Subject: Ball screw linear modules for our test cells

We own and run small assembly and test cells in our customers' plants, and our own fitters repair them. We need single-axis ball screw linear modules in two lengths, 5,000 of each a year.

The short module needs at least 55 mm of stroke and the long one 100 mm. Both lie flat and carry 30 kg. Our 100 W servo gives 0.32 N m continuously, from which we need 360 N of thrust, and 0.95 N m at peak, for 1,070 N. At its 3,000 rpm the carriage must reach 225 mm/s. It should return to a point within 0.01 mm. If the control fails, it may run into either end at full speed with the motor still pushing at rated torque, and nothing may break.

Without motor, the modules may be 250 and 300 mm long, 70 mm wide and 50 mm high, with the load face no more than 40 mm above the base. One fitter mounts them at arm's length, so neither may weigh over 2 kg.

They must fit what we have:
- Machine base: four M5 threads, 30 mm across by 100 mm along, screwed from above.
- Load plate: four M5 screws on 30 by 30 mm.
- Motor adapters: 42 mm square, 30 mm spigot, four M3 screws on a 42 mm circle, at 45 degrees on one type and 30 degrees from horizontal on the other.
- Couplings: 20 mm across, bored 8 mm for the short module and 6 mm for the long one.
- Sensor strip: two M2.5 screws, 100 mm apart, 15.5 mm above the base, on either side. Its flag takes two M2.5 screws, 30 mm apart, on the carriage.

The halls are dry, with dust and some fine chips. We want to grease a module without taking off motor or load, and to change seals and bearings with hand tools. Bearings should be standard sizes.

---

**What 0.32 N m leaves for the lead**

Speed and thrust pull the lead in opposite directions. At 3,000 rpm, 225 mm/s needs at least 4.5 mm a turn. Thrust of 360 N takes 360 × 5 / 2π = 286 N mm on a 5 mm lead. I estimate friction at 36 N mm: 20 in the preloaded nut, 6 at the seals and 10 in the bearings. That makes 322 against 320, which leaves the thrust about 1% short. A 4 mm lead would cure this but gives only 200 mm/s. A 10 mm lead needs 573 N mm before friction. I took 4.5 mm: that gives (320 − 36) × 2π / 4.5 = 397 N and just the 225 mm/s.

The peak case is 1,070 N at the load face, which lies 11 mm above the screw. It pitches the carriage with 1,070 × 11 = 11.8 N m. The 30 kg adds 294 N downward.

**Guide and screw inside 70 mm**

Two bought miniature rails could flank the screw. With 27 mm blocks and a 24 mm nut, they need 78 mm. With 20 mm blocks they need 64 mm, which leaves 6 mm for all gaps, and two rails and a nut still have to be aligned on a base.

Instead, one steel U-rail is both frame and guideway. It is 60 mm wide and 21 mm high, with a raceway in each wall. One row of 4 mm balls a side runs in gothic arches at 45 degrees, so it carries load up, down and sideways. About 12 balls a side share the payload: 294 / 24 / sin 45° = 17 N each.

The screw lies 22 mm above the base, so a 42 mm square adapter clears the machine by 1 mm.

**The carriage is the nut**

A separate nut 24 mm across would reach 34 mm above the base. With 3 mm of housing over it, the load face would come to 37 mm, and there would be one more joint to align. I cut the ball groove straight into the carriage, and the load face comes to 33 mm.

The nut has one circuit of 3.5 turns and 71 balls of 2.381 mm nominal size. About 55 are loaded, so the peak thrust puts about 28 N on each. A two-part acetal return under the nut brings them back.

Guide and nut must have no play. Each set is gauged empty and gets balls 0.002 mm (guide) or 0.001 mm (nut) over size.

**Screw ends and fixed bearing**

The short module's 8 mm stub sets the sizes behind it. A lock thread must be larger than the stub, hence M10 × 0.75, a 10 mm journal and a 12 mm screw. Two 10 × 22 × 6 angular contact bearings, back to back, take thrust both ways. At the far end a 6 × 15 × 5 bearing floats in its bore, so the screw can grow with heat. The weakest stub is the long module's, at 6 mm: 16 × 950 / (π × 6³) = 22 MPa at peak torque.

The outer rings are clamped from the rail side by a retainer, which is also the carriage's stop at that end.

**Ends that find their own centre**

Bracket and end plate are aluminium A380. The same shapes in steel would weigh nearly three times as much. At 10,000 of each a year they are die-cast, with draft on the sides and pockets in the thick walls. Only the mating faces, holes and threads are machined.

Their pin holes have 0.3 mm of play. Each end is tightened with the carriage run up to it, so the nut centres the bearings. The motor pilot must lie within 0.02 mm of the bearing seat and has to be measured from that seat on every bracket.

The rail is lower than the screw, so the bracket tends to tip off it. About its lower edge, each upper M3 screw carries 1,070 × 21.2 × 15.2 / [2 × (2.7² + 15.2²)] = 723 N. That is well below the tightening force of a class 8.8 screw, about 5.03 × 640 × 0.7 = 2,250 N.

**Stops**

Travel is the rail's length less 85.5 mm: two carriage halves of 35, two buffers of 6 and the 3.5 mm retainer flange. Rails of 150 and 200 mm give 64.5 and 114.5 mm.

Two polyurethane buffers at each end can shorten by 4.4 mm before screw heads touch. At 225 mm/s the load brings ½ × 30 × 0.225² = 0.76 J, and rated thrust adds 397 × 0.0044 = 1.7 J. With the rotor it is about 2.7 J, against an estimated 3.4 J for the pair. Rubber stiffens as it shortens, so I allow 2,400 N on the pair at the end of the blow. At the end plate each upper screw then carries 2,400 × 18.2 × 15.2 / [2 × (2.7² + 15.2²)] = 1,390 N, still below its tightening force.

**Hard raceways, moulded and stamped small parts**

The rail is C45, forged near its shape, since milling the channel from bar would turn almost half the steel into chips. Its raceways are induction hardened, ground and lapped. The carriage is forged 16MnCr5, case hardened. The screw is turned from 100Cr6 and hardened. Retainer, spacer and lock nut are turned. Caps, ball return, turn guides and wipers are moulded acetal, which slides well against steel balls. Seal plates and side shields are stamped.

**Dust and grease**

Nitrile seals wipe the channel walls and raceways at both ends of the carriage. Stainless shields cover the gaps above the raceways. An acetal wiper with a tooth in the groove guards the screw. It runs 0.1 mm clear and takes no torque. A nipple on the far cap lines up with a 7 mm hole in the end plate, and ways in the cap lead the grease to both ball turns and the nut.

No cable or hose moves. The sensor strip screws to the rail's side.

**Assembly and service**

1. Fill the carriage's return holes with balls and screw on the caps. Fill turns and rows, and snap in the retaining wires.
2. Add wipers, buffers, seals and shields.
3. With the underside up, run the screw in, feed the nut balls and close the return.
4. Slide the carriage into the rail. Fit the bracket with its bearings, then spacer and lock nut.
5. Run the carriage to the bracket and tighten its screws through the motor face. Fit the end plate, its bearing and the retaining ring, run the carriage up to the plate and tighten it.

The coupling is tightened through a 41.5 × 33 mm window on top. Seals come off over the screw's ends once the bracket or end plate is removed. The wiper at the motor end comes off only with the screw taken out of the nut, because the groove stops 17 mm inside the rail.

**Check against the brief**

- Stroke: met, 64.5 and 114.5 mm for 55 and 100.
- Speed: met, just 225 mm/s at 3,000 rpm.
- 360 N at 0.32 N m: not shown yet, 397 N on estimated friction. Friction may reach 320 − 360 × 4.5 / 2π = 62 N mm, and is to be measured; above that, the nut needs smaller balls.
- 1,070 N at 0.95 N m: met on the same estimate, at (950 − 36) × 2π / 4.5 = 1,276 N.
- 30 kg: 17 N a guide ball at rest. Speeding up or stopping, the load also pitches the carriage, so ball loads and life must be worked out before release. Please give the height of its centre.
- Return within 0.01 mm: to be tested.
- Overrun at rated torque: to be tested. With peak torque behind it, the buffers would bottom, so the drive's own torque limit must be set to 0.32 N m and raised only for moves that need peak thrust. A failure during such a move isn't covered. It goes beyond the rated torque you ask for, and would take stiffer buffers and a new check of the end screws.
- Size: met, 220.5 and 270.5 mm long, 60 wide, 44 high, load face at 33 (limits 250 and 300, 70, 50, 40).
- Mass: met, 1.5 and 1.8 kg of 2. The long rail alone is about 650 mm² × 200 mm × 7.85 g/cm³ = 1.0 kg; carriage and screw add about 0.4, castings 0.2, small parts under 0.2.
- Base, load plate, adapters, couplings and sensor strip: met, with M5 holes at 30 × 100 mm, M5 threads at 30 × 30, a 30 mm H7 pilot, M3 threads at both angles, 8 and 6 mm stubs, and M2.5 threads 100 mm apart on both sides and 30 mm apart for the flag.
- Dust: to be tested. The channel is open above, and the seals end 2.5 mm over its ledges, which the return cover clears by only 0.8 mm. If chips jam there, the seals must reach lower.
- Greasing in place: met, through the end plate with a nozzle under 7 mm across.
- Seals and bearings with hand tools: met, in standard bearing sizes, but the motor must come off for the fixed end, and the wiper there needs the carriage off the rail and its nut refilled.

Two trade-offs and an open point remain. Balls are matched to their rail, carriage and screw, so a worn guide is replaced as a set. Bracket and end plate stand 11 mm above the load face, so a load plate longer than about 70 mm needs a longer rail with its stops further in, or a riser, which would break your 40 mm limit: this stays open until you give the plate's length. And the screw runs back under load, so an upright axis would need a motor brake.

design.py (build123d, millimetres) builds the pieces and their assembly, and ends with product, the parts list, where each made piece names the folder of its shop programs. Its other words: bodies: what moves as one, the first standing still; joins: how the copies of a body hold; joints: a tree, each at 0 in the pose drawn; stops: copies that meet at the end of a range; couples: gears, screws, belts and cables; order: each copy with the way it comes from, and how far; show: about six seconds of the product at work; stands: false if it is held, hung or bolted down; mounted: what a wall, door or bench holds; carries: the load of its use; yearly: how many are made in a year; spec: the ratings, loads, sizes and flows of such a product; tools: tool points with their payload; tolerances: datums, sizes and fits that matter, by piece. Part 1 of 2:

FILE: design.py
"""Two ball screw linear modules on 60 mm steel U-rails, 150 and 200 long.

A module lies with x across the rail, y along it away from the motor and z up; its origin is
under the joint of rail and motor bracket. The carriage is guide block and ball nut in one.
"""

import math

from build123d import *


SIDES = (-1, 1)
PITCH = {2: 0.4, 2.5: 0.45, 3: 0.5, 4: 0.7, 5: 0.8}  # ISO 261 coarse threads
DRILL_POINT = 118
EDGE = 0.5
LEAD_IN = 0.3

# The two modules
SHORT, LONG = 0, 1
RAIL_LENGTH = (150, 200)
STUB_D, STUB_L = (8, 6), (10, 14)
CARRIAGE_AT = (76, 44.5)
MODULE_AT = ((0, 0), (131, -37))
AXIS_Z = 22

# Rail
RAIL_W, RAIL_H = 60, 21
DATUM_H, DATUM_STEP = 9, 0.5
RAIL_CHAMFER, LIP_CHAMFER = 1, 1.5
CHANNEL_W, CHANNEL_R = 42, 1
LEDGE_Z, TROUGH_W = 8, 18
FLOOR_Z = 6
ROW_PITCH, BOLT_SPAN = 100, 30
BOLT_D, BOLT_HEAD_D, BOLT_HEAD_DEPTH = 5.5, 9.5, 5  # for ISO 4762 M5
SENSOR_M, SENSOR_Z, SENSOR_DEPTH = 2.5, 15.5, 2.5
END_M, END_DEPTH, END_CLEAR = 3, 7.5, 3.4
END_HOLES = [(s * 26.5, z) for s in SIDES for z in (3.5, 16)]
DOWEL_D, DOWEL_L, DOWEL_IN = 3, 8, 5  # ISO 2338
DOWEL_PRESS = 0.02  # in the rail
DOWEL_FLOAT = 0.3  # the pins only clock bracket and end plate; the screw centres them before they are tightened
DOWELS = [(s * 15, 4) for s in SIDES]

# Guide: one row of balls a side in gothic arches
GUIDE_BALL, ROW_X, ROW_Z = 4, 20.3, 16.5
ARCH_R, CONTACT_ANGLE = 2.12, 45
VEE, VEE_R = 1.88, 0.5  # from the ball's centre to the flats that relieve root and lips, and leave a land on each flank
GUIDE_PRELOAD, NUT_PRELOAD = 0.002, 0.001  # guide and nut are gauged empty, and get the grade of ball that is so much over their size
CROWN, CROWN_L = 0.02, 4  # the carriage's raceways ease off toward their ends
MOUTH_D = 4.8  # chamfer at the ends of raceways and return holes, wider than the turns
RELIEF_W, RELIEF_X = 1.2, 23.4  # room for the retaining wire
TURN_R, TURN_BORE = 3.5, 4.4
TURN_X, RETURN_X = ROW_X - TURN_R, ROW_X - 2 * TURN_R
ROW_BALLS, TURN_BALLS = 12.5, 2.5  # ball pitches in a straight and in a turn
CIRCUIT_BALLS = round(2 * (ROW_BALLS + TURN_BALLS))
GUIDE_R, GUIDE_L, GUIDE_SEAT_PLAY = 2.1, 6, 0.05
GATE_ROOM, GATE_ROOM_R = 0.7, 1.4  # beyond a moulding's gate, for its vestige
WIRE_D, WIRE_X, WIRE_BEND_R, WIRE_TIP_X, WIRE_HOOK = 0.6, 22.85, 0.9, 18, 2.5

# Ball screw and nut, both with a gothic arch
SCREW_D, LEAD = 12, 4.5
NUT_BALL, BALL_CIRCLE_R, GROOVE_R = 2.381, 6.2, 1.26  # 3/32 inch balls
LEAD_ANGLE = math.degrees(math.atan2(LEAD, 2 * math.pi * BALL_CIRCLE_R))
GROOVE_FROM = 17
CREST_VEE_R, CREST_VEE_W = 5.6, 1.8  # tip of the 90 degree vee that breaks both lips of the screw's groove
NUT_BORE, NUT_L, NUT_RELIEF_D = 12.8, 24, 15.4
NUT_TURNS, NUT_BALLS = 3.5, 71  # one circuit, loaded all round
NUT_PHASE = LEAD / 2  # where the nut's groove passes the top
LEG_AHEAD = 0.1  # the screw's groove carries a ball so much further along before it lets go
LEGS = [(s * BALL_CIRCLE_R, s * (NUT_TURNS * LEAD / 2 + LEG_AHEAD)) for s in SIDES]  # the balls leave and enter on the tangent
LEG_D, LEG_PLAY, LEG_MOUTH_D, LEG_MOUTH_ANGLE = 5, 0.1, 3, 60
RETURN_BORE, RETURN_BEND_R, RETURN_Z = 2.8, 3, 11  # the way back crosses under the nut at this height
RETURN_W, RETURN_L, RETURN_T, RETURN_R, RETURN_PLAY = 26, 24, 2.2, 3, 0.2  # both halves of the return
CORE_REACH = math.hypot(*LEGS[1]) - 0.3  # where the cores of the crossing and of a leg meet
RETURN_PINS = [(s * 7, -s * 8) for s in SIDES]
SCOOP_ANGLE, SCOOP_GAP = 28, 0.2  # from the tangent to a scoop's tip, and the legs' room to the screw
SCOOP_SECTION = [(5.2, 0.4), (5.5, 0.8), (6.3, 1.2)]  # radius and half width, 0.1 clear of the groove
COVER_M, COVER_SCREW_L, COVER_DEPTH, COVER_CLEAR = 2.5, 6, 4, 2.9  # set with threadlocker
COVER_SINK_D, COVER_SINK = 5.2, 1.2
COVER_HOLES = [(s * 9, 0) for s in SIDES]

# Carriage
BODY_L, BODY_W, FLANK_W = 51, 41, 39.4
BODY_BOTTOM, BAND_Z, STRIP_Z, TOP_Z = 12, 29.5, 32, 33
STRIP_W, ROOT_R = 19, 0.5
FLAG_L, FLAG_X, FLAG_Z, FLAG_R = 15, 9, 31, 2
LOAD_M, LOAD_SPAN, LOAD_DEPTH, LOAD_SINK = 5, 30, 8, 6
FLAG_M, FLAG_DEPTH = 2.5, 3

# End caps, seals and what they carry
CAP_T, CAP_W, CAP_BORE, NOSE_R = 8, 40.6, 15.6, 1.8
DRAFT, CORE_DRAFT = 0.6, 1
CAP_M, CAP_SCREW_L, CAP_DEPTH, CAP_CLEAR = 2.5, 12, 4.5, 2.9  # set with threadlocker
CAP_HOLES = [(s * 17, 23) for s in SIDES]
FIX_M, FIX_SCREW_L, FIX_DEPTH, FIX_CLEAR = 2, 6, 4, 2.4  # the cap's own screws, under the seal
FIX_SINK_D, FIX_SINK = 4.3, 5
FIX_HOLES = [(s * 16.5, 28.5) for s in SIDES]
PIN_D, PIN_L, PIN_PLAY = 2, 2, 0.15
CAP_PINS = [(s * 8.6, 14.4) for s in SIDES]
GREASE_X, GREASE_Z, GREASE_M = 11, 27, 4
GREASE_WAY_W, GREASE_WAY_DEPTH, GREASE_SINK, GREASE_POCKET = 1.2, 2.5, 5.5, 2
GREASE_RING_D = 17.8  # leads round the wiper to the other side
THROTTLE_W, THROTTLE_DEPTH = 0.8, 0.4  # one to each ball turn, so that both get their share
NUT_WAY_W, NUT_WAY_DEPTH = 1, 0.4  # along the wiper into the nut
WELL_X, WELL_D, WELL_DEPTH = 12, 4, 4.5  # grease wells
CORE_DEPTH = 6
OUTER_CORES = [(-GREASE_X, GREASE_Z, 4), *[(x, z, 2.8) for x, z in CAP_PINS]]  # x, height, diameter
WIRE_SLOT_W, WIRE_SLOT_DEPTH, WIRE_SUNK = 0.9, 0.8, 0.45
WIPER_D, WIPER_FLAT, WIPER_SEAT, WIPER_PLAY = 18, 8.2, 2.6, 0.1  # the flat clocks its tooth to the nut
WIPER_GAP, WIPER_TOOTH_Y, WIPER_NOSE = 0.1, 4 * LEAD, 2  # it runs clear of lands and groove
WIPER_TOOTH_ANGLE, WIPER_TOOTH_R = 40, 5.15
BUFFER_D, BUFFER_OUT, BUFFER_TIP_R = 4.5, 6, 0.8
BUFFER_FLANGE_D, BUFFER_FLANGE_T, BUFFER_PRESS = 6, 1.2, 0.1
BUFFERS = [(s * 12.5, 19) for s in SIDES]
RUBBER_T, SEAL_PLATE_T = 0.9, 0.6
SEAL_T = RUBBER_T + SEAL_PLATE_T
SEAL_W, SEAL_BOTTOM, SEAL_TOP, SEAL_CORNER, SEAL_BORE = 43, 10.5, 31.8, 1, 13
BEAD_W, BEAD_H = 0.8, 0.5
EAR_X, EAR_Z = 26.5, 24.5
LIP_PRESS, LIP_T, LIP_ANGLE = 0.2, 0.3, 45  # the bevelled lip only wipes, and takes little of the motor's torque
PLATE_GAP, PLATE_RIM = 0.6, 0.3
PLATE_R, PLATE_NOSE_R = 0.4, 1  # corners of the blanking punch
HEAD_ROOM_D, PORT_ROOM_D = 5, 8  # screw heads, nipple and plug bear on the steel plate
HOLE_PLAY = 0.2
SHIELD_T, SHIELD_R, SHIELD_X, SHIELD_Z, SHIELD_TOP = 0.5, 0.5, 19.75, 21.6, 29
TONGUE_Z, TONGUE_W, TONGUE_POINT = 25.5, 2.5, 0.7
TONGUE_GRIP, TONGUE_ROOM = 0.2, 1.3  # the rubber pinches each tongue's edges
NIPPLE_AF, NIPPLE_HEX, NIPPLE_L, NIPPLE_THREAD = 6, 2, 9, 9
PLUG_L = 10
CAP_END = BODY_L / 2 + CAP_T
SEAL_END = CAP_END + SEAL_T
SEAL_SEAT = CAP_T + SEAL_PLATE_T
SHIELD_L = 2 * CAP_END - HOLE_PLAY
WIRE_LEG_Y = CAP_END - WIRE_SUNK

# Motor bracket and end plate, both die-cast
CAST_STOCK, CAST_R = 0.3, 0.8  # on the faces that are machined, and at the root of a pocket
SIDE_DRAFT, WALL_DRAFT, BORE_DRAFT, POCKET_DRAFT = 0.75, 1.5, 2, 3
END_BOTTOM, END_TOP = 0.5, 44
BRACKET_PARTING = END_TOP - LEAD_IN
BRACKET_L, FLANGE_T, WALL_T, FACE_T = 59, 13.5, 17.5, 8.5
WINDOW_W, WINDOW_L, WINDOW_R = 41.5, BRACKET_L - WALL_T - FACE_T, 0.8
WINDOW_Y = -WALL_T - WINDOW_L / 2
WAIST_W, ARCH_Z, SILL_Z, SIDE_R = 39, 33.5, 8, 3  # the waist's width is that under the arches
BEAM_SLOT_X, BEAM_SLOT_W, BEAM_SLOT_R, BEAM_SLOT_Z = 25, 4.5, 1.2, 41  # cores out each arch from below
SEAT_X, SEAT_R, SEAT_STOCK = 22.5, 16, 0.2  # the milled seat under the bracket's screws
POCKET_R = 2  # pockets core out the thick walls
BRACKET_POCKETS = [(0, 38, 19, 6, 15), (21, 32, 12, 18, 12), (18.5, 14, 7, 13, 12)]  # x, height, size and depth
PLATE_POCKETS = [(0, 37, 17, 8, 5.5), (0, 7.5, 18, 8, 5.5), (22.5, 32, 9, 18, 5.5), (16, 15, 9, 11, 5.5)]  # likewise
FLOOR_POCKETS = [(-32, 30, 48, 3.5), (-11, 26, 10, 7.5)]  # from below: y, size and depth
PILOT_D, PILOT_DEPTH = 30, 13.5  # H7, centres the adapter flange of the user's motor; it runs out in the floor
PILOT_TRUE = 0.02  # the pilot is coaxial with the bearing seat within this
MOTOR_M, MOTOR_CIRCLE, MOTOR_DEPTH = 3, 42, 5.5
MOTOR_LEAD_D, MOTOR_LEAD_DEPTH = 2.5, 6  # cored for the tap drill
MOTOR_ANGLES = [30, 45, 135, 150, 210, 225, 315, 330]
KEY_HOLE_D = 3.6
TOP_M, TOP_SPAN, TOP_DEPTH, TOP_SINK, BRACKET_TOP_Y, PLATE_TOP_Y = 3, 25, 6, 4.6, -6.5, 5.5
PLATE_T, PLATE_CORNER_R, ACCESS_D = 9, 0.8, 7
NOTCH_W, NOTCH_DEPTH, NOTCH_R = 7.5, 4, 0.5
BRACKET_SCREW_L, PLATE_SCREW_L = 20, 12
WASHER_D, WASHER_BORE, WASHER_T = 5.6, 3.1, 1  # DIN 7980

# Bearings and shaft ends
FIXED_BORE, FIXED_D, FIXED_W = 10, 22, 6  # 71900
FIXED_RINGS = (13.8, 18.4)  # shoulders of the inner and the outer ring
SUPPORT_BORE, SUPPORT_D, SUPPORT_W = 6, 15, 5  # 696, free to float in the end plate
SUPPORT_RINGS = (8.9, 12)
LIP_D = 19
RETAINER_D, RETAINER_AF, RETAINER_T, SPIGOT_L, SPIGOT_PLAY = 40, 27, 3.5, 2, 0.05
RETAINER_BORE = 13
RETAINER_GAP = 0.7  # under the flange: the spigot still clamps a matched pair that is 0.5 under its width
RETAINER_M, RETAINER_SCREW_L, RETAINER_DEPTH, RETAINER_SINK = 3, 10, 8, 6.8  # ISO 10642 with threadlocker
RETAINER_HEAD_D = 6.72
RETAINER_HOLES = [(s * 11.5, t * 8.5) for s in SIDES for t in SIDES]
SEAT_DEPTH = SPIGOT_L + 2 * FIXED_W
SPACER_D, SPACER_L, SPACER_PLAY, SPACER_EDGE = 13.5, 4, 0.05, 0.2
LOCK_M, LOCK_PITCH, LOCK_D, LOCK_L, LOCK_CHAMFER = 10, 0.75, 16, 6.5, 1
LOCK_SET_M, LOCK_SET_L, LOCK_SET_ANGLES = 2.5, 2.5, (-30, 90)
HOOK_HOLE_D, HOOK_HOLE_DEPTH, HOOK_ANGLE = 2.5, 1.3, 210  # for a pin spanner
PAD_D, PAD_T = 1.9, 0.5
JOURNAL_END, THREAD_FROM, THREAD_END = -16, -17.5, -25
STUB_END = [THREAD_END - length for length in STUB_L]
THREAD_RELIEF_D = 8.8
UNDERCUT_W, UNDERCUT_DEPTH = 0.8, 0.2  # run-out for the grinding wheel
COLLAR_D, COLLAR_L = 8, 0.5
CLIP_GROOVE_D, CLIP_D, CLIP_T, CLIP_GROOVE_W = 5, 11, 0.7, 0.8  # DIN 6799
TAIL_L = 2.5
CENTRE_D = 2.5
CENTRE_DEPTH = CENTRE_D / 2 / math.tan(math.radians(30))
SUPPORT_Y = PLATE_T - SUPPORT_W
LOCK_Y = -SEAT_DEPTH - SPACER_L
RETAINER_HEAD_Z = RETAINER_T - (RETAINER_SINK - RETAINER_HEAD_D) / 2

# Travel of the carriage's centre, from buffer to buffer; the peak thrust squeezes a pair of buffers by 3.2 of their 4.4
NEAREST = RETAINER_T + SEAL_END + BUFFER_OUT
FARTHEST = [length - SEAL_END - BUFFER_OUT for length in RAIL_LENGTH]

BASE = (Align.CENTER, Align.CENTER, Align.MIN)
TOP = (Align.CENTER, Align.CENTER, Align.MAX)
DOWN = Plane((0, 0, 0), x_dir=(1, 0, 0), z_dir=(0, 0, -1))


def both_sides(half):
    """A closed outline from its half on +x."""
    return [*half, *[(-x, *rest) for x, *rest in reversed(half)]]


def corners_at(section, *points):
    """The corners of a symmetric section at these points and their mirror images."""
    return [v for v in section.vertices() if any(math.dist((abs(v.X), v.Y), p) < 0.01 for p in points)]


def rounded_outline(corners):
    """A section from (x, y, radius) corners."""
    with BuildSketch() as section:
        Polygon(*[corner[:2] for corner in corners], align=None)
        for x, y, radius in corners:
            fillet(section.vertices().sort_by_distance((x, y))[0], radius)
    return section.sketch


def turned(profile):
    """A solid of revolution about z from (radius, z) corners."""
    with BuildPart() as part:
        with BuildSketch(Plane.XZ):
            Polygon(*profile, align=None)
        revolve(axis=Axis.Z)
    return part.part


def ring_profile(bore, outside, z0, z1, edge=LEAD_IN):
    a, b = bore / 2, outside / 2
    return [(a + edge, z0), (b - edge, z0), (b, z0 + edge), (b, z1 - edge),
            (b - edge, z1), (a + edge, z1), (a, z1 - edge), (a, z0 + edge)]


def lean(height, angle):
    return height * math.tan(math.radians(angle))


def point_length(d):
    return d / 2 / math.tan(math.radians(DRILL_POINT / 2))


def core_depth(m, depth):
    """How deep the tap drill goes under a blind thread."""
    return depth + 1.6 * PITCH[m]


def drilled(d, depth, sink=None):
    """A blind hole down from z = 0, with its drill point and a chamfered mouth."""
    sink = sink or d + 2 * LEAD_IN
    return turned([(0, 0), (sink / 2, 0), (d / 2, (d - sink) / 2), (d / 2, -depth), (0, -depth - point_length(d))])


def tapped(m, depth, sink=None):
    """A blind thread down from z = 0, with the tap drill's run-on and a chamfered mouth."""
    sink, core, deep = sink or m + 2 * LEAD_IN, m - PITCH[m], core_depth(m, depth)
    return turned([(0, 0), (sink / 2, 0), (m / 2, (m - sink) / 2), (m / 2, -depth), (core / 2, -depth),
                   (core / 2, -deep), (0, -deep - point_length(core))])


def reamed(d, depth):
    """A blind reamed hole down from z = 0; its pilot goes 1 deeper."""
    pilot = round(d - 0.2, 1)
    return turned([(0, 0), (d / 2 + LEAD_IN, 0), (d / 2, -LEAD_IN), (d / 2, -depth), (pilot / 2, -depth),
                   (pilot / 2, -depth - 1), (0, -depth - 1 - point_length(pilot))])


def cored(d, depth, angle=CORE_DRAFT):
    """A moulded or cast hole down from z = 0, with its draft."""
    return turned([(0, 0), (d / 2, 0), (d / 2 - lean(depth, angle), -depth), (0, -depth)])


def facing(side, y, spots):
    """Places (x, z) on a face across the rail at y that looks toward side * y."""
    return [Plane((x, y, z), x_dir=(1, 0, 0), z_dir=(0, side, 0)).location for x, z in spots]


def about_axis(radius, angles):
    return [(radius * math.cos(math.radians(a)), AXIS_Z + radius * math.sin(math.radians(a))) for a in angles]


def arch_centre(ball, radius):
    """How far an arch's flank has its centre from the ball's: back from the root, and aside."""
    shift, angle = radius - ball / 2, math.radians(CONTACT_ANGLE)
    return shift * math.cos(angle), shift * math.sin(angle)


def gothic_arch(x, y, toward, ball, radius):
    """Section of the raceway round a ball at x, y; its root points toward +x or -x."""
    back, aside = arch_centre(ball, radius)
    with BuildSketch() as arch:
        with Locations((x - toward * back, y - aside)):
            Circle(radius)
        with Locations((x - toward * back, y + aside)):
            Circle(radius, mode=Mode.INTERSECT)
    return arch.sketch


def row_vees(inset=0):
    """A square on its corner round each row of guide balls: half of it relieves the rail's raceway, half the carriage's."""
    with BuildSketch() as vees:
        with Locations(*[(s * ROW_X, ROW_Z) for s in SIDES]):
            RectangleRounded(2 * (VEE - inset), 2 * (VEE - inset), VEE_R, rotation=45)
    return vees.sketch


def groove_turn(outward):
    """One right-hand turn of the ball groove about z, from +x: -1 the screw's, 1 the nut's. Its arch stands square to the helix."""
    with BuildPart() as turn:
        with BuildLine():
            Helix(LEAD, LEAD, BALL_CIRCLE_R)
        with BuildSketch(Plane.XZ.rotated((LEAD_ANGLE, 0, 0))):
            add(gothic_arch(BALL_CIRCLE_R, 0, outward, NUT_BALL, GROOVE_R))
            if outward < 0:
                half = [(CREST_VEE_R, CREST_VEE_W / 2), (BALL_CIRCLE_R, CREST_VEE_W / 2 + BALL_CIRCLE_R - CREST_VEE_R)]
                Polygon(*[(r, -w) for r, w in half], *half[::-1], align=None)
        sweep(is_frenet=True)
    return turn.part


def groove_rib(section, angle):
    """A short rib that lies in the screw's groove: a section in the XZ plane, swept so many degrees about z."""
    with BuildPart() as rib:
        with BuildLine():
            Helix(LEAD, LEAD * angle / 360, BALL_CIRCLE_R)
        with BuildSketch(Plane.XZ):
            add(section)
        sweep(is_frenet=True)
    return rib.part


def mouth():
    """The chamfer at the end of a raceway or return hole, down from z = 0."""
    return turned([(0, 0), (MOUTH_D / 2, 0), (0, -MOUTH_D / 2)])


def along_axis(y=0):
    """Puts a turned piece on the screw's axis: its z along the rail, its x upward."""
    return Plane((0, y, AXIS_Z), x_dir=(0, 0, 1), z_dir=(0, 1, 0)).location


def hole_rows(length):
    return [length / 2 + s * ROW_PITCH / 2 for s in SIDES]


def rail_outline():
    """Corners of the rail's section, counter-clockwise; those in the channel have their radius."""
    outer, wall, inner = RAIL_W / 2, RAIL_W / 2 - DATUM_STEP, CHANNEL_W / 2
    return both_sides([
        (outer - EDGE, 0), (outer, EDGE), (outer, DATUM_H - DATUM_STEP), (wall, DATUM_H),
        (wall, RAIL_H - RAIL_CHAMFER), (wall - RAIL_CHAMFER, RAIL_H),
        (inner + LIP_CHAMFER, RAIL_H), (inner, RAIL_H - LIP_CHAMFER), (inner, LEDGE_Z, CHANNEL_R),
        (TROUGH_W / 2, LEDGE_Z), (TROUGH_W / 2, FLOOR_Z, CHANNEL_R)])


def rail(length):
    wall = RAIL_W / 2 - DATUM_STEP
    with BuildPart() as part:
        with BuildSketch(Plane.XZ) as section:
            Polygon(*[corner[:2] for corner in rail_outline()], align=None)
            fillet(corners_at(section, *[corner[:2] for corner in rail_outline() if corner[2:]]), CHANNEL_R)
        extrude(amount=-length)
        chamfer(part.faces().filter_by(Axis.Y).edges(), LEAD_IN)

        # Raceways and wire reliefs, with a lead-in at both ends
        with BuildSketch(Plane.XZ):
            for side in SIDES:
                add(gothic_arch(side * ROW_X, ROW_Z, side, GUIDE_BALL, ARCH_R))
            add(row_vees())
            with Locations((0, ROW_Z)):
                Rectangle(2 * RELIEF_X, RELIEF_W)
        extrude(amount=-length, mode=Mode.SUBTRACT)
        for side, y in zip(SIDES, (0, length)):
            with Locations(*facing(side, y, [(s * ROW_X, ROW_Z) for s in SIDES])):
                add(mouth(), mode=Mode.SUBTRACT)
            with BuildSketch(Plane.YZ):
                with Locations((y, ROW_Z)):
                    RegularPolygon(RELIEF_W / 2 + LEAD_IN, 4)
            extrude(amount=RELIEF_X - RELIEF_W / 2, both=True, mode=Mode.SUBTRACT)

        with Locations(*[(s * BOLT_SPAN / 2, y, LEDGE_Z) for s in SIDES for y in hole_rows(length)]):
            CounterBoreHole(BOLT_D / 2, BOLT_HEAD_D / 2, BOLT_HEAD_DEPTH, LEDGE_Z)
        with Locations(*[Plane((s * wall, y, SENSOR_Z), z_dir=(s, 0, 0)) for s in SIDES for y in hole_rows(length)]):
            add(tapped(SENSOR_M, SENSOR_DEPTH), mode=Mode.SUBTRACT)
        for side, y in zip(SIDES, (0, length)):
            with Locations(*facing(side, y, END_HOLES)):
                add(tapped(END_M, END_DEPTH), mode=Mode.SUBTRACT)
            with Locations(*facing(side, y, DOWELS)):
                add(reamed(DOWEL_D - DOWEL_PRESS, DOWEL_IN), mode=Mode.SUBTRACT)
    return part.part


def make_short_rail():
    return rail(RAIL_LENGTH[SHORT])


def make_long_rail():
    return rail(RAIL_LENGTH[LONG])


def shaft_stations(module):
    """Along the shaft: end of the groove, support shoulder, clip groove and tail end."""
    shoulder = RAIL_LENGTH[module] + SUPPORT_Y
    return shoulder - COLLAR_L, shoulder, shoulder + SUPPORT_W, shoulder + SUPPORT_W + TAIL_L


def screw_shaft(module):
    groove_end, shoulder, clip, tail = shaft_stations(module)
    stub, lock, seat = STUB_D[module] / 2, LOCK_M / 2, FIXED_BORE / 2
    crest, journal, end = SCREW_D / 2, SUPPORT_BORE / 2, STUB_END[module]
    with BuildPart() as part:
        with BuildSketch(Plane.XZ):
            Polygon(
                (0, end + CENTRE_DEPTH), (CENTRE_D / 2, end),
                (stub - EDGE, end), (stub, end + EDGE), (stub, THREAD_END),
                (lock - EDGE, THREAD_END), (lock, THREAD_END + EDGE), (lock, THREAD_FROM),
                (THREAD_RELIEF_D / 2, THREAD_FROM), (THREAD_RELIEF_D / 2, JOURNAL_END),
                (seat - LEAD_IN, JOURNAL_END), (seat, JOURNAL_END + LEAD_IN),
                (seat, -SPIGOT_L - UNDERCUT_W), (seat - UNDERCUT_DEPTH, -SPIGOT_L - UNDERCUT_W),
                (seat - UNDERCUT_DEPTH, -SPIGOT_L), (crest, -SPIGOT_L),
                (crest, groove_end - 3 * EDGE), (crest - 3 * EDGE, groove_end), (COLLAR_D / 2, groove_end),
                (COLLAR_D / 2, shoulder), (journal - UNDERCUT_DEPTH, shoulder),
                (journal - UNDERCUT_DEPTH, shoulder + UNDERCUT_W), (journal, shoulder + UNDERCUT_W),
                (journal, clip), (CLIP_GROOVE_D / 2, clip), (CLIP_GROOVE_D / 2, clip + CLIP_GROOVE_W),
                (journal, clip + CLIP_GROOVE_W), (journal, tail - LEAD_IN), (journal - LEAD_IN, tail),
                (CENTRE_D / 2, tail), (0, tail - CENTRE_DEPTH), align=None)
        revolve(axis=Axis.Z)
        turn = groove_turn(-1)
        for k in range(math.ceil((groove_end + GROOVE_R - GROOVE_FROM) / LEAD)):
            with Locations((0, 0, GROOVE_FROM + k * LEAD)):
                add(turn, mode=Mode.SUBTRACT)
    return part.part


def make_short_screw_shaft():
    return screw_shaft(SHORT)


def make_long_screw_shaft():
    return screw_shaft(LONG)


def body_outline(width, top):
    return [(FLANK_W / 2, BODY_BOTTOM), (FLANK_W / 2, BAND_Z), (width / 2, BAND_Z), *top]


def crown_stations():
    """Along a raceway of the carriage: y, and how far its flanks stand back there."""
    return [(-BODY_L / 2, CROWN), (CROWN_L - BODY_L / 2, 0), (BODY_L / 2 - CROWN_L, 0), (BODY_L / 2, CROWN)]


def make_carriage():
    half, land = BODY_L / 2, NUT_L / 2
    with BuildPart() as part:
        with BuildSketch(Plane.XZ) as section:
            Polygon(*both_sides(body_outline(BODY_W, [
                (BODY_W / 2, TOP_Z - LEAD_IN), (BODY_W / 2 - LEAD_IN, TOP_Z),
                (STRIP_W / 2 + LEAD_IN, TOP_Z), (STRIP_W / 2, TOP_Z - LEAD_IN), (STRIP_W / 2, STRIP_Z)])), align=None)
            fillet(corners_at(section, (STRIP_W / 2, STRIP_Z), (FLANK_W / 2, BAND_Z)), ROOT_R)
            with Locations(*[(s * RETURN_X, ROW_Z) for s in SIDES]):
                Circle(TURN_BORE / 2, mode=Mode.SUBTRACT)
            add(row_vees(), mode=Mode.SUBTRACT)
        extrude(amount=half, both=True)
        chamfer(part.edges().group_by(Axis.Z)[-1].filter_by(Axis.X), LEAD_IN)

        # Crowned raceways
        for side in SIDES:
            for y, eased in crown_stations():
                with BuildSketch(Plane.XZ.offset(-y)):
                    add(gothic_arch(side * ROW_X, ROW_Z, -side, GUIDE_BALL + 2 * eased, ARCH_R + eased))
            loft(ruled=True, mode=Mode.SUBTRACT)

        # The ball nut, with a relief at each end
        relief, bore = NUT_RELIEF_D / 2, NUT_BORE / 2
        with Locations(along_axis()):
            add(turned([(0, -half), (relief + LEAD_IN, -half), (relief, LEAD_IN - half), (relief, -land), (bore, -land), (bore, land),
                        (relief, land), (relief, half - LEAD_IN), (relief + LEAD_IN, half), (0, half)]), mode=Mode.SUBTRACT)
        turn, reach = groove_turn(1), math.ceil((land + GROOVE_R + NUT_PHASE) / LEAD)
        for k in range(-reach, reach - 1):
            with Locations(along_axis(NUT_PHASE + k * LEAD)):
                add(turn, mode=Mode.SUBTRACT)

        # Seat of the ball return, the holes for its legs with a lead-in to the groove, and its screws
        with BuildSketch(Plane.XY.offset(RETURN_Z)):
            RectangleRounded(RETURN_W + 2 * RETURN_PLAY, RETURN_L + 2 * RETURN_PLAY, RETURN_R)
        extrude(amount=RETURN_T, mode=Mode.SUBTRACT)
        point = LEG_MOUTH_D / 2 / math.tan(math.radians(LEG_MOUTH_ANGLE / 2))
        with Locations(*LEGS):
            add(turned([(0, RETURN_Z), (LEG_D / 2, RETURN_Z), (LEG_D / 2, AXIS_Z), (LEG_MOUTH_D / 2, AXIS_Z), (0, AXIS_Z + point)]),
                mode=Mode.SUBTRACT)
        with Locations(*[Plane((x, y, RETURN_Z + RETURN_T), z_dir=(0, 0, -1)) for x, y in COVER_HOLES]):
            add(tapped(COVER_M, COVER_DEPTH), mode=Mode.SUBTRACT)

        # Load face
        with BuildPart(mode=Mode.SUBTRACT) as pockets:
            with BuildSketch(Plane.XY.offset(FLAG_Z)):
                with Locations(*[(s * (FLAG_X + BODY_W / 2), 0) for s in SIDES]):
                    RectangleRounded(BODY_W, FLAG_L, FLAG_R)
            extrude(amount=TOP_Z - LEAD_IN - FLAG_Z)
            fillet(pockets.edges().group_by(Axis.Z)[0], ROOT_R)
            extrude(pockets.faces().group_by(Axis.Z)[-1], amount=2 * LEAD_IN, taper=-45)
        with Locations((0, 0, TOP_Z)), GridLocations(LOAD_SPAN, LOAD_SPAN, 2, 2):
            add(tapped(LOAD_M, LOAD_DEPTH, LOAD_SINK), mode=Mode.SUBTRACT)
        with Locations((0, 0, FLAG_Z)), GridLocations(LOAD_SPAN, 0, 2, 1):
            add(tapped(FLAG_M, FLAG_DEPTH), mode=Mode.SUBTRACT)

        # End faces
        for side in SIDES:
            with Locations(*facing(side, side * half, [(s * x, ROW_Z) for s in SIDES for x in (ROW_X, RETURN_X)])):
                add(mouth(), mode=Mode.SUBTRACT)
            with Locations(*facing(side, side * half, CAP_HOLES)):
                add(tapped(CAP_M, CAP_DEPTH), mode=Mode.SUBTRACT)
            with Locations(*facing(side, side * half, FIX_HOLES)):
                add(tapped(FIX_M, FIX_DEPTH), mode=Mode.SUBTRACT)
            with Locations(*facing(side, side * half, CAP_PINS)):
                add(drilled(PIN_D, PIN_L + EDGE), mode=Mode.SUBTRACT)

            # A pocket under the grease port leads into the cap's ways
            with Locations(*facing(side, side * half, [(-side * GREASE_X, GREASE_Z)])):
                add(drilled(TURN_BORE, GREASE_POCKET, GREASE_SINK), mode=Mode.SUBTRACT)
    return part.part


def return_plane():
    """The upright plane through both legs of the ball return; its origin lies on the way back."""
    across = Vector(*LEGS[1]).normalized()
    return Plane((0, 0, 0), x_dir=across, z_dir=across.cross(Vector(0, 0, 1)))


def return_way():
    """The balls' room on their way back: down one leg, across under the nut, up the other."""
    reach, high = math.hypot(*LEGS[1]), AXIS_Z - RETURN_Z
    with BuildPart() as way:
        with BuildLine(return_plane()):
            FilletPolyline((reach, high), (reach, 0), (-reach, 0), (-reach, high), radius=RETURN_BEND_R)
        with BuildSketch(Plane((*LEGS[1], high), x_dir=return_plane().x_dir, z_dir=(0, 0, 1))):
            Circle(RETURN_BORE / 2)
        sweep()
    return way.part


def bend_reliefs():
    """Under the middle line of each bend the walls are straight, so that the mould draws."""
    reach = math.hypot(*LEGS[1])
    with BuildPart() as reliefs:
        with BuildSketch(return_plane()):
            with Locations((0, RETURN_BEND_R / 2)):
                Rectangle(2 * CORE_REACH, RETURN_BEND_R)
            with Locations((0, RETURN_BEND_R)):
                SlotOverall(2 * reach, 2 * RETURN_BEND_R, mode=Mode.SUBTRACT)
        extrude(amount=(RETURN_BORE + LEG_PLAY) / 2, both=True)
    return reliefs.part


def return_leg():
    """The leg on +x, clear of the screw's lands; its scoop reaches into the groove and lifts the balls out."""
    (x, y), axis = LEGS[1], AXIS_Z - RETURN_Z
    with BuildPart() as post:
        with BuildSketch(Plane.XY.offset(RETURN_T)):
            with Locations((x, y)):
                Circle((LEG_D - LEG_PLAY) / 2)
        extrude(amount=axis - RETURN_T - LEG_PLAY, taper=DRAFT)
    with BuildSketch() as section:
        Polygon(*[(r, -w) for r, w in SCOOP_SECTION], *SCOOP_SECTION[::-1], align=None)
    with BuildPart() as room:
        with Locations((0, 0, axis)):
            Cylinder(SCREW_D / 2 + SCOOP_GAP, 2 * RETURN_L, rotation=(90, 0, 90))
        with Locations(Pos(0, y + LEAD * SCOOP_ANGLE / 360, axis) * Rot(X=-90) * Rot(Z=SCOOP_ANGLE)):
            add(groove_rib(section.sketch, 90 - SCOOP_ANGLE), mode=Mode.SUBTRACT)
    with BuildPart() as leg:
        add(post.part)
        add(room.part, mode=Mode.SUBTRACT)
    return leg.part


def make_ball_return():
    """Upper half of the nut's return, with a leg and scoop at each end of the circuit"""
    leg = return_leg()
    with BuildPart() as part:
        with BuildSketch():
            RectangleRounded(RETURN_W, RETURN_L, RETURN_R)
            with Locations(*COVER_HOLES):
                Circle(COVER_CLEAR / 2, mode=Mode.SUBTRACT)
            with Locations(*RETURN_PINS):
                Circle(PIN_D / 2, mode=Mode.SUBTRACT)
        extrude(amount=RETURN_T)
        with PolarLocations(0, 2):
            add(leg)
        add(return_way(), mode=Mode.SUBTRACT)
        add(bend_reliefs(), mode=Mode.SUBTRACT)
    return part.part


def locating_pin():
    """Down from z = 0, with a lead-in."""
    pin = (PIN_D - PIN_PLAY) / 2
    return turned([(0, 0), (pin, 0), (pin, LEAD_IN - PIN_L), (pin - LEAD_IN, -PIN_L), (0, -PIN_L)])


def make_return_cover():
    """Lower half of the nut's return"""
    with BuildPart() as part:
        with BuildSketch():
            RectangleRounded(RETURN_W, RETURN_L, RETURN_R)
        extrude(amount=-RETURN_T)
        add(return_way(), mode=Mode.SUBTRACT)
        with Locations(*[Pos(x, y, -RETURN_T) * Rot(X=180) for x, y in COVER_HOLES]):
            CounterBoreHole(COVER_CLEAR / 2, COVER_SINK_D / 2, COVER_SINK, RETURN_T)
        with Locations(*[Pos(x, y) * Rot(X=180) for x, y in RETURN_PINS]):
            add(locating_pin())
    return part.part


def cap_blank():
    """The cap's drafted outline, with a nose in each raceway that scoops the balls out."""
    with BuildPart() as part:
        with BuildSketch():
            Polygon(*both_sides(body_outline(CAP_W, [(CAP_W / 2, STRIP_Z)])), align=None)
            with Locations((0, ROW_Z)):
                SlotCenterToCenter(2 * ROW_X, 2 * NOSE_R)
        extrude(amount=CAP_T)
        draft(part.faces().sort_by(Axis.Z)[1:-1], Plane.XY, DRAFT)
    return part.part


def ball_turns():
    """The room of both ball turns, each with a seat for its inner guide that clears the guide's gate at either end."""
    with BuildPart() as part:
        for side in SIDES:
            with BuildSketch():
                with Locations((side * TURN_X, ROW_Z)):
                    SlotCenterToCenter(2 * TURN_R, TURN_BORE)
                    Rectangle(2 * (GUIDE_R + GUIDE_SEAT_PLAY), GUIDE_L + 2 * GUIDE_SEAT_PLAY)
                    Rectangle(2 * GATE_ROOM_R, GUIDE_L + 2 * GATE_ROOM)
                split(bisect_by=Plane.YZ.offset(side * TURN_X))
            revolve(axis=Axis((side * TURN_X, 0, 0), (0, 1, 0)))
    return part.part


def grease_ways():
    """From the port to its well, round the wiper both ways to the other well, and from each through a throttle to its ball turn."""
    with BuildPart() as part:
        with BuildSketch():
            with Locations((0, AXIS_Z)):
                Circle(GREASE_RING_D / 2)
                Rectangle(2 * WELL_X, GREASE_WAY_W)
            with Locations((GREASE_X, (AXIS_Z + GREASE_Z) / 2)):
                Rectangle(GREASE_WAY_W, GREASE_Z - AXIS_Z)
        extrude(amount=GREASE_WAY_DEPTH)
        with BuildSketch():
            with Locations(*[(s * WELL_X, (AXIS_Z + ROW_Z) / 2) for s in SIDES]):
                Rectangle(THROTTLE_W, AXIS_Z - ROW_Z)
        extrude(amount=THROTTLE_DEPTH)
        with Locations(*[Pos(s * WELL_X, AXIS_Z) * Rot(X=180) for s in SIDES]):
            add(cored(WELL_D, WELL_DEPTH))
    return part.part


def wiper_flange(play):
    """Round, with a flat on top."""
    with BuildSketch() as flange:
        Circle((WIPER_D + play) / 2)
        split(bisect_by=Plane((0, WIPER_FLAT + play / 2, 0), z_dir=(0, -1, 0)))
    return flange.sketch


def make_end_cap():
    """x across, y the height over the rail's underside, z outward from the carriage's end face."""
    with BuildPart() as part:
        add(cap_blank())
        with Locations(*CAP_PINS):
            add(locating_pin())

        # Pockets in the inner face: ball turns, the wiper's bore, grease ways
        add(ball_turns(), mode=Mode.SUBTRACT)
        with Locations(Pos(0, AXIS_Z) * Rot(X=180)):
            add(cored(CAP_BORE, CAP_T), mode=Mode.SUBTRACT)
        add(grease_ways(), mode=Mode.SUBTRACT)

        # Pockets in the outer face: wiper, buffers, the wires' hooks, cores, screws
        with BuildSketch(Plane.XY.offset(CAP_T)):
            with Locations((0, AXIS_Z)):
                add(wiper_flange(WIPER_PLAY))
        extrude(amount=-WIPER_SEAT, mode=Mode.SUBTRACT)
        with Locations(*[(x, z, CAP_T) for x, z in BUFFERS]):
            Cylinder((BUFFER_FLANGE_D - BUFFER_PRESS) / 2, BUFFER_FLANGE_T, align=TOP, mode=Mode.SUBTRACT)
        for side in SIDES:
            with BuildLine(mode=Mode.PRIVATE) as hook:
                FilletPolyline((side * WIRE_X, ROW_Z), (side * WIRE_TIP_X, ROW_Z), (side * WIRE_TIP_X, ROW_Z - WIRE_HOOK), radius=WIRE_BEND_R)
            with BuildSketch(Plane.XY.offset(CAP_T)):
                SlotArc(hook.wire(), WIRE_SLOT_W)
            extrude(amount=-WIRE_SLOT_DEPTH, dir=(0, 0, 1), mode=Mode.SUBTRACT)
        for x, z, d in OUTER_CORES:
            with Locations((x, z, CAP_T)):
                add(cored(d, CORE_DEPTH), mode=Mode.SUBTRACT)
        with Locations(*[(x, z, CAP_T) for x, z in FIX_HOLES]):
            add(cored(FIX_SINK_D, FIX_SINK), mode=Mode.SUBTRACT)
            Hole(FIX_CLEAR / 2)
        with Locations(*[(x, z, CAP_T) for x, z in CAP_HOLES]):
            Hole(CAP_CLEAR / 2)
        with Locations((GREASE_X, GREASE_Z, CAP_T)):
            Hole(GREASE_M / 2)
    return part.part


def make_turn_guide():
    """Half spool that the guide balls turn about"""
    with BuildPart() as part:
        with BuildSketch():
            Rectangle(GUIDE_R, GUIDE_L, align=(Align.MIN, Align.CENTER))
            with Locations((TURN_R, 0)):
                Circle(TURN_BORE / 2, mode=Mode.SUBTRACT)
        revolve(axis=Axis((0, 0, 0), (0, -1, 0)), revolution_arc=180)
    return part.part


def seal_corners(gap, rim):
    """The half on +x: it follows the rail's wall and lip at this gap; the free edges stand back by rim."""
    wall, lip = CHANNEL_W / 2 - gap, RAIL_H + gap
    ear_x, ear_z, side, top = EAR_X - rim, EAR_Z - rim, SEAL_W / 2 - rim, SEAL_TOP - rim
    return [(wall, SEAL_BOTTOM + rim), (wall, lip - LIP_CHAMFER), (wall + LIP_CHAMFER, lip), (ear_x, lip), (ear_x, ear_z),
            (side, ear_z), (side, top - SEAL_CORNER), (side - SEAL_CORNER, top)]


def seal_outline(gap, rim):
    """With a lip in each raceway."""
    with BuildSketch() as outline:
        Polygon(*both_sides(seal_corners(gap, rim)), align=None)
        with Locations(*[(s * ROW_X, ROW_Z) for s in SIDES]):
            Circle(GUIDE_BALL / 2 - gap)
        add(row_vees(gap))
    return outline.sketch


def seal_hole_sizes(screw_d, port_d):
    return ([(0, AXIS_Z)], SEAL_BORE), (CAP_HOLES, screw_d), (BUFFERS, BUFFER_D + HOLE_PLAY), ([(GREASE_X, GREASE_Z)], port_d)


def seal_holes(screw_d, port_d):
    with BuildSketch() as holes:
        for spots, d in seal_hole_sizes(screw_d, port_d):
            with Locations(*spots):
                Circle(d / 2)
    return holes.sketch


def tongue_spots():
    return [(s * (SHIELD_X + SHIELD_T / 2), TONGUE_Z + TONGUE_W / 2) for s in SIDES]


def make_end_seal():
    """Nitrile of 50 Shore A, moulded on the outer face of the seal plate, with a bead round its top; two nibs close the rail's wire reliefs."""
    with BuildPart() as part:
        with BuildSketch():
            add(seal_outline(-LIP_PRESS, 0))
            with Locations((0, ROW_Z)):
                Rectangle(2 * RELIEF_X + LIP_PRESS, RELIEF_W + LIP_PRESS)
        extrude(amount=LIP_T)
        extrude(part.faces().sort_by(Axis.Z)[-1], amount=RUBBER_T - LIP_T, taper=LIP_ANGLE)
        extrude(seal_outline(PLATE_GAP, 0), amount=RUBBER_T)
        with BuildSketch(Plane.XY.offset(RUBBER_T)):
            add(seal_outline(0, 0))
            add(seal_outline(0, BEAD_W), mode=Mode.SUBTRACT)
            split(bisect_by=Plane((0, EAR_Z - BEAD_W, 0), z_dir=(0, 1, 0)))
        extrude(amount=BEAD_H, dir=(0, 0, 1))
        with BuildSketch():
            add(seal_holes(HEAD_ROOM_D, PORT_ROOM_D))
            with Locations(*tongue_spots()):
                Rectangle(TONGUE_ROOM, TONGUE_W - TONGUE_GRIP)
        extrude(amount=RUBBER_T, mode=Mode.SUBTRACT)
    return part.part


def plate_outline():
    """Corners of the seal plate with their radii, counter-clockwise; a nose backs the lip in each raceway."""
    bottom, *upper = seal_corners(PLATE_GAP, PLATE_RIM)
    wall, tip = bottom[0], ROW_X + (VEE - PLATE_GAP) * math.sqrt(2)
    low, high = [(wall, ROW_Z + s * (tip - wall)) for s in SIDES]
    return both_sides([(*bottom, PLATE_R), (*low, PLATE_R), (tip, ROW_Z, PLATE_NOSE_R), *[(*p, PLATE_R) for p in (high, *upper)]])


def make_seal_plate():
    with BuildPart() as part:
        with BuildSketch():
            add(rounded_outline(plate_outline()))
            add(seal_holes(CAP_CLEAR, GREASE_M + HOLE_PLAY), mode=Mode.SUBTRACT)
            with Locations(*tongue_spots()):
                SlotCenterToCenter(TONGUE_W, SHIELD_T + HOLE_PLAY, rotation=90, mode=Mode.SUBTRACT)
        extrude(amount=SEAL_PLATE_T)
    return part.part


def make_side_shield():
    """Angle over the gap above a raceway, with a pointed tongue for each seal; the origin is the corner of its outer faces."""
    reach, high = EAR_X - SHIELD_X, SHIELD_TOP - SHIELD_Z
    with BuildPart() as part:
        with BuildSketch(Plane.XZ) as section:
            Polygon((0, 0), (reach, 0), (reach, SHIELD_T), (SHIELD_T, SHIELD_T), (SHIELD_T, high), (0, high), align=None)
            fillet(section.vertices().sort_by_distance((0, 0))[0], SHIELD_R + SHIELD_T)
            fillet(section.vertices().sort_by_distance((SHIELD_T, SHIELD_T))[0], SHIELD_R)
        extrude(amount=SHIELD_L / 2, both=True)
        with BuildSketch(Plane.YZ) as tongues:
            with Locations((0, TONGUE_Z + TONGUE_W / 2 - SHIELD_Z)):
                Rectangle(2 * (SEAL_END + TONGUE_POINT), TONGUE_W)
            chamfer(tongues.vertices(), TONGUE_POINT)
        extrude(amount=SHIELD_T)
    return part.part


def wire_corners():
    leg = WIRE_TIP_X - WIRE_X
    return [(leg, -WIRE_LEG_Y, -WIRE_HOOK), (leg, -WIRE_LEG_Y, 0), (0, -WIRE_LEG_Y, 0),
            (0, WIRE_LEG_Y, 0), (leg, WIRE_LEG_Y, 0), (leg, WIRE_LEG_Y, -WIRE_HOOK)]


def make_ball_retainer():
    """Spring wire outside a ball row; its hooks snap into the caps"""
    corners = wire_corners()
    with BuildPart() as part:
        with BuildLine():
            FilletPolyline(*corners, radius=WIRE_BEND_R)
        with BuildSketch(Plane(corners[0])):
            Circle(WIRE_D / 2)
        sweep()
    return part.part


def make_screw_wiper():
    """Sleeve through the cap into the carriage, with a tooth that closes the screw's groove; z as on the cap"""
    tooth, bore, outside = WIPER_TOOTH_Y - BODY_L / 2, SCREW_D / 2 + WIPER_GAP, (NUT_RELIEF_D - WIPER_PLAY) / 2
    nose, seat, face, slope = tooth - WIPER_NOSE, CAP_T - WIPER_SEAT, CAP_T - WIPER_PLAY, math.tan(math.radians(DRAFT))
    tip = outside - (seat - nose) * slope
    with BuildSketch() as section:
        add(gothic_arch(BALL_CIRCLE_R, 0, -1, NUT_BALL - 2 * WIPER_GAP, GROOVE_R - WIPER_GAP))
        with Locations((WIPER_TOOTH_R, 0)):
            Rectangle(BALL_CIRCLE_R - WIPER_TOOTH_R, LEAD, align=(Align.MIN, Align.CENTER), mode=Mode.INTERSECT)
    with BuildPart() as part:
        with BuildSketch(Plane.XY.offset(face)):
            add(wiper_flange(0))
            split(bisect_by=Plane.YZ.offset(WIPER_D / 2 - GATE_ROOM), keep=Keep.BOTTOM)  # a flat sinks the gate
        extrude(amount=face - seat, dir=(0, 0, -1))
        draft(part.faces().sort_by(Axis.Z)[1:-1], Plane.XY.offset(face), -DRAFT)
        add(turned([(0, nose), (tip - LEAD_IN, nose), (tip, nose + LEAD_IN), (outside, seat), (0, seat)]))
        add(turned([(0, nose), (bore + WIPER_NOSE * slope, nose), (bore, tooth), (bore + (face - tooth) * slope, face), (0, face)]),
            mode=Mode.SUBTRACT)
        with Locations(Pos(Z=tooth - LEAD * WIPER_TOOTH_ANGLE / 720) * Rot(Z=-90 - WIPER_TOOTH_ANGLE / 2)):
            add(groove_rib(section.sketch, WIPER_TOOTH_ANGLE))

        # Grease passes along the top of the sleeve, from the cap's ring to the nut
        with Locations(Pos(0, tip - NUT_WAY_DEPTH, nose) * Rot(X=-DRAFT)):
            Box(NUT_WAY_W, 2 * NUT_WAY_DEPTH, 2 * (GREASE_WAY_DEPTH - nose), align=(Align.CENTER, Align.MIN, Align.CENTER), mode=Mode.SUBTRACT)
    return part.part


def make_buffer():
    """Polyurethane, 95 Shore A."""
    with BuildPart() as part:
        Cylinder(BUFFER_FLANGE_D / 2, BUFFER_FLANGE_T, align=TOP)
        with BuildSketch():
            Circle(BUFFER_D / 2)
        extrude(amount=SEAL_T + BUFFER_OUT, taper=CORE_DRAFT)
        fillet(part.edges().sort_by(Axis.Z)[-1], BUFFER_TIP_R)
    return part.part


def bracket_outline():
    """Corners of the bracket's section, counter-clockwise."""
    foot = RAIL_W / 2 - lean(BRACKET_PARTING - END_BOTTOM, SIDE_DRAFT)
    return both_sides([(foot, END_BOTTOM), (RAIL_W / 2, BRACKET_PARTING), (RAIL_W / 2 - LEAD_IN, END_TOP)])


def drafted(section, plane, depth, angle):
    """A prism on the plane whose sides lean in."""
    with BuildPart() as prism:
        with BuildSketch(plane):
            add(section)
        extrude(amount=depth)
        draft(prism.faces().sort_by(Axis(plane.origin, plane.z_dir))[1:-1], plane, angle)
    return prism.part


def pocket(section, depth, root=CAST_R):
    """A cored pocket down from z = 0, with its draft and a round root."""
    with BuildPart() as part:
        add(drafted(section, DOWN, depth, POCKET_DRAFT))
        fillet(part.edges().group_by(Axis.Z)[0], root)
    return part.part

def wall_pockets(pockets, y):
    """The pockets in a face across the rail that looks toward +y, on both sides of the middle."""
    with BuildPart() as part:
        for x, z, w, h, depth in pockets:
            with BuildSketch(mode=Mode.PRIVATE) as section:
                RectangleRounded(w, h, POCKET_R)
            with Locations(*facing(1, y, sorted({(s * x, z) for s in SIDES}))):
                add(pocket(section.sketch, depth))
    return part.part


def bore_core(d, depth):
    """The cored hole for a bore, down from z = 0, with stock all round."""
    return cored(d - 2 * LEAD_IN, depth, BORE_DRAFT)


def coupling_room():
    """From the top window down to the floor; its walls lean in."""
    spring = ARCH_Z - SIDE_R
    with BuildSketch() as window:
        Rectangle(WINDOW_W, WINDOW_L)
    with BuildPart() as room:
        with Locations((0, WINDOW_Y, END_TOP)):
            add(drafted(window.sketch, DOWN, END_TOP - spring, WALL_DRAFT))
        fillet(room.edges().group_by(Axis.Z)[1], WINDOW_R)
        with BuildSketch(Plane.YZ) as section:
            with Locations((WINDOW_Y, 0)):
                Polygon(*both_sides([(WINDOW_L / 2 - lean(END_TOP - z, WALL_DRAFT), z) for z in (SILL_Z, spring)]), align=None)
            fillet(section.vertices().group_by(Axis.Y)[0], SIDE_R)
        extrude(amount=WAIST_W / 2, both=True)
    return room.part


def side_recesses():
    """Under each arch, open below and to the side: room for the screws, and the way to the coupling."""
    front, flange, low = FACE_T - BRACKET_L, -FLANGE_T - SEAT_STOCK, END_BOTTOM - SIDE_R
    with BuildSketch() as slot:
        RectangleRounded(BEAM_SLOT_W, -front - WALL_T, BEAM_SLOT_R)
    with BuildPart() as beam_slot:
        with Locations((BEAM_SLOT_X, (front - WALL_T) / 2, ARCH_Z - SIDE_R)):
            add(drafted(slot.sketch, Plane.XY, BEAM_SLOT_Z - ARCH_Z + SIDE_R, WALL_DRAFT))
        fillet(beam_slot.edges().group_by(Axis.Z)[-1], CAST_R)
    with BuildPart() as recess:
        with BuildSketch(Plane.YZ) as section:
            Polygon(*[(flange - lean(z - END_BOTTOM, WALL_DRAFT), z) for z in (low, ARCH_Z)],
                    *[(front - lean(ARCH_Z - z, WALL_DRAFT), z) for z in (ARCH_Z, low)], align=None)
            fillet(section.vertices().group_by(Axis.Y)[-1], SIDE_R)
        extrude(amount=RAIL_W / 2 + SIDE_R)
        split(bisect_by=Plane((WAIST_W / 2, 0, ARCH_Z), z_dir=Vector(1, 0, 0).rotate(Axis.Y, POCKET_DRAFT)))
        fillet(recess.faces().sort_by(Axis.X)[0].edges().sort_by(Axis.Z)[1:], CAST_R)
        add(beam_slot.part)
        mirror(about=Plane.YZ)
    return recess.part


def floor_pockets():
    with BuildPart() as part:
        for y, w, length, depth in FLOOR_POCKETS:
            with BuildSketch(mode=Mode.PRIVATE) as section:
                RectangleRounded(w, length, POCKET_R)
            with Locations(Pos(0, y, END_BOTTOM) * Rot(X=180)):
                add(pocket(section.sketch, depth))
    return part.part


def rail_face_cores():
    """The pockets round the bearing seat, the seat and its lip."""
    with BuildPart() as cores:
        add(wall_pockets(BRACKET_POCKETS, CAST_STOCK))
        with Locations(along_axis(CAST_STOCK)):
            add(bore_core(FIXED_D, SEAT_DEPTH))
        with Locations(along_axis(CAST_STOCK - SEAT_DEPTH)):
            add(bore_core(LIP_D, WALL_T - SEAT_DEPTH + SIDE_R))
    return cores.part


def motor_face_cores():
    """The pilot, and a lead for each of the motor's screws."""
    front = -BRACKET_L - CAST_STOCK
    with BuildPart() as cores:
        with Locations(*facing(-1, front, [(0, AXIS_Z)])):
            add(bore_core(PILOT_D, PILOT_DEPTH))
        with Locations(*facing(-1, front, about_axis(MOTOR_CIRCLE / 2, MOTOR_ANGLES))):
            add(cored(MOTOR_LEAD_D, MOTOR_LEAD_DEPTH, BORE_DRAFT))
    return cores.part


def bracket_casting():
    with BuildPart() as part:
        with BuildSketch(Plane.XZ.offset(-CAST_STOCK)):
            Polygon(*bracket_outline(), align=None)
        extrude(amount=BRACKET_L + 2 * CAST_STOCK)
        add(coupling_room(), mode=Mode.SUBTRACT)
        chamfer(part.faces().sort_by(Axis.Z)[-1].inner_wires()[0].edges(), EDGE)
        add([side_recesses(), floor_pockets(), rail_face_cores(), motor_face_cores()], mode=Mode.SUBTRACT)
    return part.part


def make_motor_bracket():
    front, seat, lip, pilot = -BRACKET_L, FIXED_D / 2, LIP_D / 2, PILOT_D / 2
    with BuildPart() as part:
        add(bracket_casting())

        # Rail face and motor face, with their edges broken
        for side, y in zip(SIDES, (front, 0)):
            split(bisect_by=Plane((0, y, 0), z_dir=(0, -side, 0)))
            chamfer(part.faces().sort_by(Axis((0, 0, 0), (0, side, 0)))[-1].outer_wire().edges(), LEAD_IN)

        # Bearing seat and motor pilot
        with Locations(along_axis()):
            add(turned([(0, 0), (seat + EDGE, 0), (seat, -EDGE), (seat, -SEAT_DEPTH), (lip, -SEAT_DEPTH),
                        (lip, -WALL_T - 1), (0, -WALL_T - 1)]), mode=Mode.SUBTRACT)
            add(turned([(0, front), (pilot + LEAD_IN, front), (pilot, front + LEAD_IN),
                        (pilot, front + PILOT_DEPTH), (0, front + PILOT_DEPTH)]), mode=Mode.SUBTRACT)

        # Motor face
        with Locations(*facing(-1, front, about_axis(MOTOR_CIRCLE / 2, MOTOR_ANGLES))):
            add(tapped(MOTOR_M, MOTOR_DEPTH), mode=Mode.SUBTRACT)
        with Locations(*facing(-1, front, END_HOLES)):
            CounterSinkHole(KEY_HOLE_D / 2, KEY_HOLE_D / 2 + LEAD_IN, FACE_T + SIDE_R, 90)

        # Seats of the screws that hold it to the rail
        with BuildSketch(Plane.XZ.offset(FLANGE_T)):
            with Locations(*[(s * (SEAT_X + SEAT_R), 0) for s in SIDES]):
                SlotCenterToCenter(2 * max(z for _, z in END_HOLES), 2 * SEAT_R, rotation=90)
        extrude(amount=SIDE_R, mode=Mode.SUBTRACT)

        # Rail face
        with Locations(*facing(1, 0, END_HOLES)):
            Hole(END_CLEAR / 2, FLANGE_T + SIDE_R)
        with Locations(*facing(1, 0, DOWELS)):
            add(drilled(DOWEL_D + DOWEL_FLOAT, DOWEL_L - DOWEL_IN + 1), mode=Mode.SUBTRACT)
        with Locations(*facing(1, 0, [(x, AXIS_Z + z) for x, z in RETAINER_HOLES])):
            add(tapped(RETAINER_M, RETAINER_DEPTH), mode=Mode.SUBTRACT)
        with Locations((0, BRACKET_TOP_Y, END_TOP)), GridLocations(TOP_SPAN, 0, 2, 1):
            add(tapped(TOP_M, TOP_DEPTH, TOP_SINK), mode=Mode.SUBTRACT)
    return part.part


def plate_casting():
    bore = SUPPORT_D / 2
    with BuildSketch() as outline:
        RectangleRounded(RAIL_W, END_TOP - END_BOTTOM, PLATE_CORNER_R)
    with BuildPart() as part:
        with Locations(*facing(1, -CAST_STOCK, [(0, (END_BOTTOM + END_TOP) / 2)])):
            add(drafted(outline.sketch, Plane.XY, PLATE_T + CAST_STOCK, WALL_DRAFT))
        chamfer(part.faces().sort_by(Axis.Y)[-1].edges(), LEAD_IN)
        add(wall_pockets(PLATE_POCKETS, PLATE_T), mode=Mode.SUBTRACT)
        with Locations(along_axis(PLATE_T)):
            add(bore_core(SUPPORT_D, PLATE_T + CAST_STOCK), mode=Mode.SUBTRACT)
            add(turned([(0, 0), (bore + LEAD_IN, 0), (0, -bore - LEAD_IN)]), mode=Mode.SUBTRACT)

        # The screws' heads lie in notches that are open to the side, the lower ones to the underside too
        for x, z in END_HOLES:
            drop = NOTCH_W if z < NOTCH_W else 0
            with BuildSketch(mode=Mode.PRIVATE) as notch:
                if drop:
                    RectangleRounded(2 * NOTCH_W, NOTCH_W + drop, NOTCH_W / 2)
                else:
                    SlotOverall(2 * NOTCH_W, NOTCH_W)
            with Locations(*facing(1, PLATE_T, [(x + math.copysign(NOTCH_W / 2, x), z - drop / 2)])):
                add(pocket(notch.sketch, NOTCH_DEPTH, NOTCH_R), mode=Mode.SUBTRACT)
    return part.part


def make_end_plate():
    bore = SUPPORT_D / 2
    with BuildPart() as part:
        add(plate_casting())
        split(bisect_by=Plane.ZX)
        chamfer(part.faces().sort_by(Axis.Y)[0].outer_wire().edges(), LEAD_IN)
        with Locations(*facing(-1, 0, [(0, AXIS_Z)])):
            add(turned([(0, 0), (bore + LEAD_IN, 0), (bore, -LEAD_IN), (bore, -PLATE_T), (0, -PLATE_T)]), mode=Mode.SUBTRACT)
        with Locations(*facing(-1, 0, [(-GREASE_X, GREASE_Z)])):
            Hole(ACCESS_D / 2)
        with Locations(*facing(-1, 0, END_HOLES)):
            Hole(END_CLEAR / 2)
        with Locations(*facing(-1, 0, DOWELS)):
            add(drilled(DOWEL_D + DOWEL_FLOAT, DOWEL_L - DOWEL_IN + 1), mode=Mode.SUBTRACT)
        with Locations((0, PLATE_TOP_Y, END_TOP)), GridLocations(TOP_SPAN, 0, 2, 1):
            add(tapped(TOP_M, TOP_DEPTH, TOP_SINK), mode=Mode.SUBTRACT)
    return part.part


def make_bearing_retainer():
    """Clamps the outer rings from the rail's side, and stops the carriage"""
    spigot, rim = (FIXED_D - SPIGOT_PLAY) / 2, RETAINER_D / 2
    with BuildPart() as part:
        with BuildSketch(Plane.XZ):
            Polygon((LIP_D / 2, -SPIGOT_L), (spigot - LEAD_IN, -SPIGOT_L), (spigot, LEAD_IN - SPIGOT_L),
                    (spigot, RETAINER_GAP), (rim, RETAINER_GAP), (rim, RETAINER_T), (RETAINER_BORE / 2, RETAINER_T),
                    (RETAINER_BORE / 2, 0), (LIP_D / 2, 0), align=None)
        revolve(axis=Axis.Z)
        Box(RETAINER_D + 1, RETAINER_AF, 4 * RETAINER_T, mode=Mode.INTERSECT)
        with Locations(*[(x, y, RETAINER_T) for x, y in RETAINER_HOLES]):
            CounterSinkHole(END_CLEAR / 2, RETAINER_SINK / 2, RETAINER_T, 90)
    return part.part


def make_spacer():
    with BuildPart() as part:
        add(turned(ring_profile(FIXED_BORE + SPACER_PLAY, SPACER_D, 0, SPACER_L, SPACER_EDGE)))
    return part.part


def radial(angle, radius):
    """A place on the lock nut's middle plane that looks outward."""
    return Rot(0, 0, angle) * Pos(radius, 0, -LOCK_L / 2) * Rot(0, 90, 0)
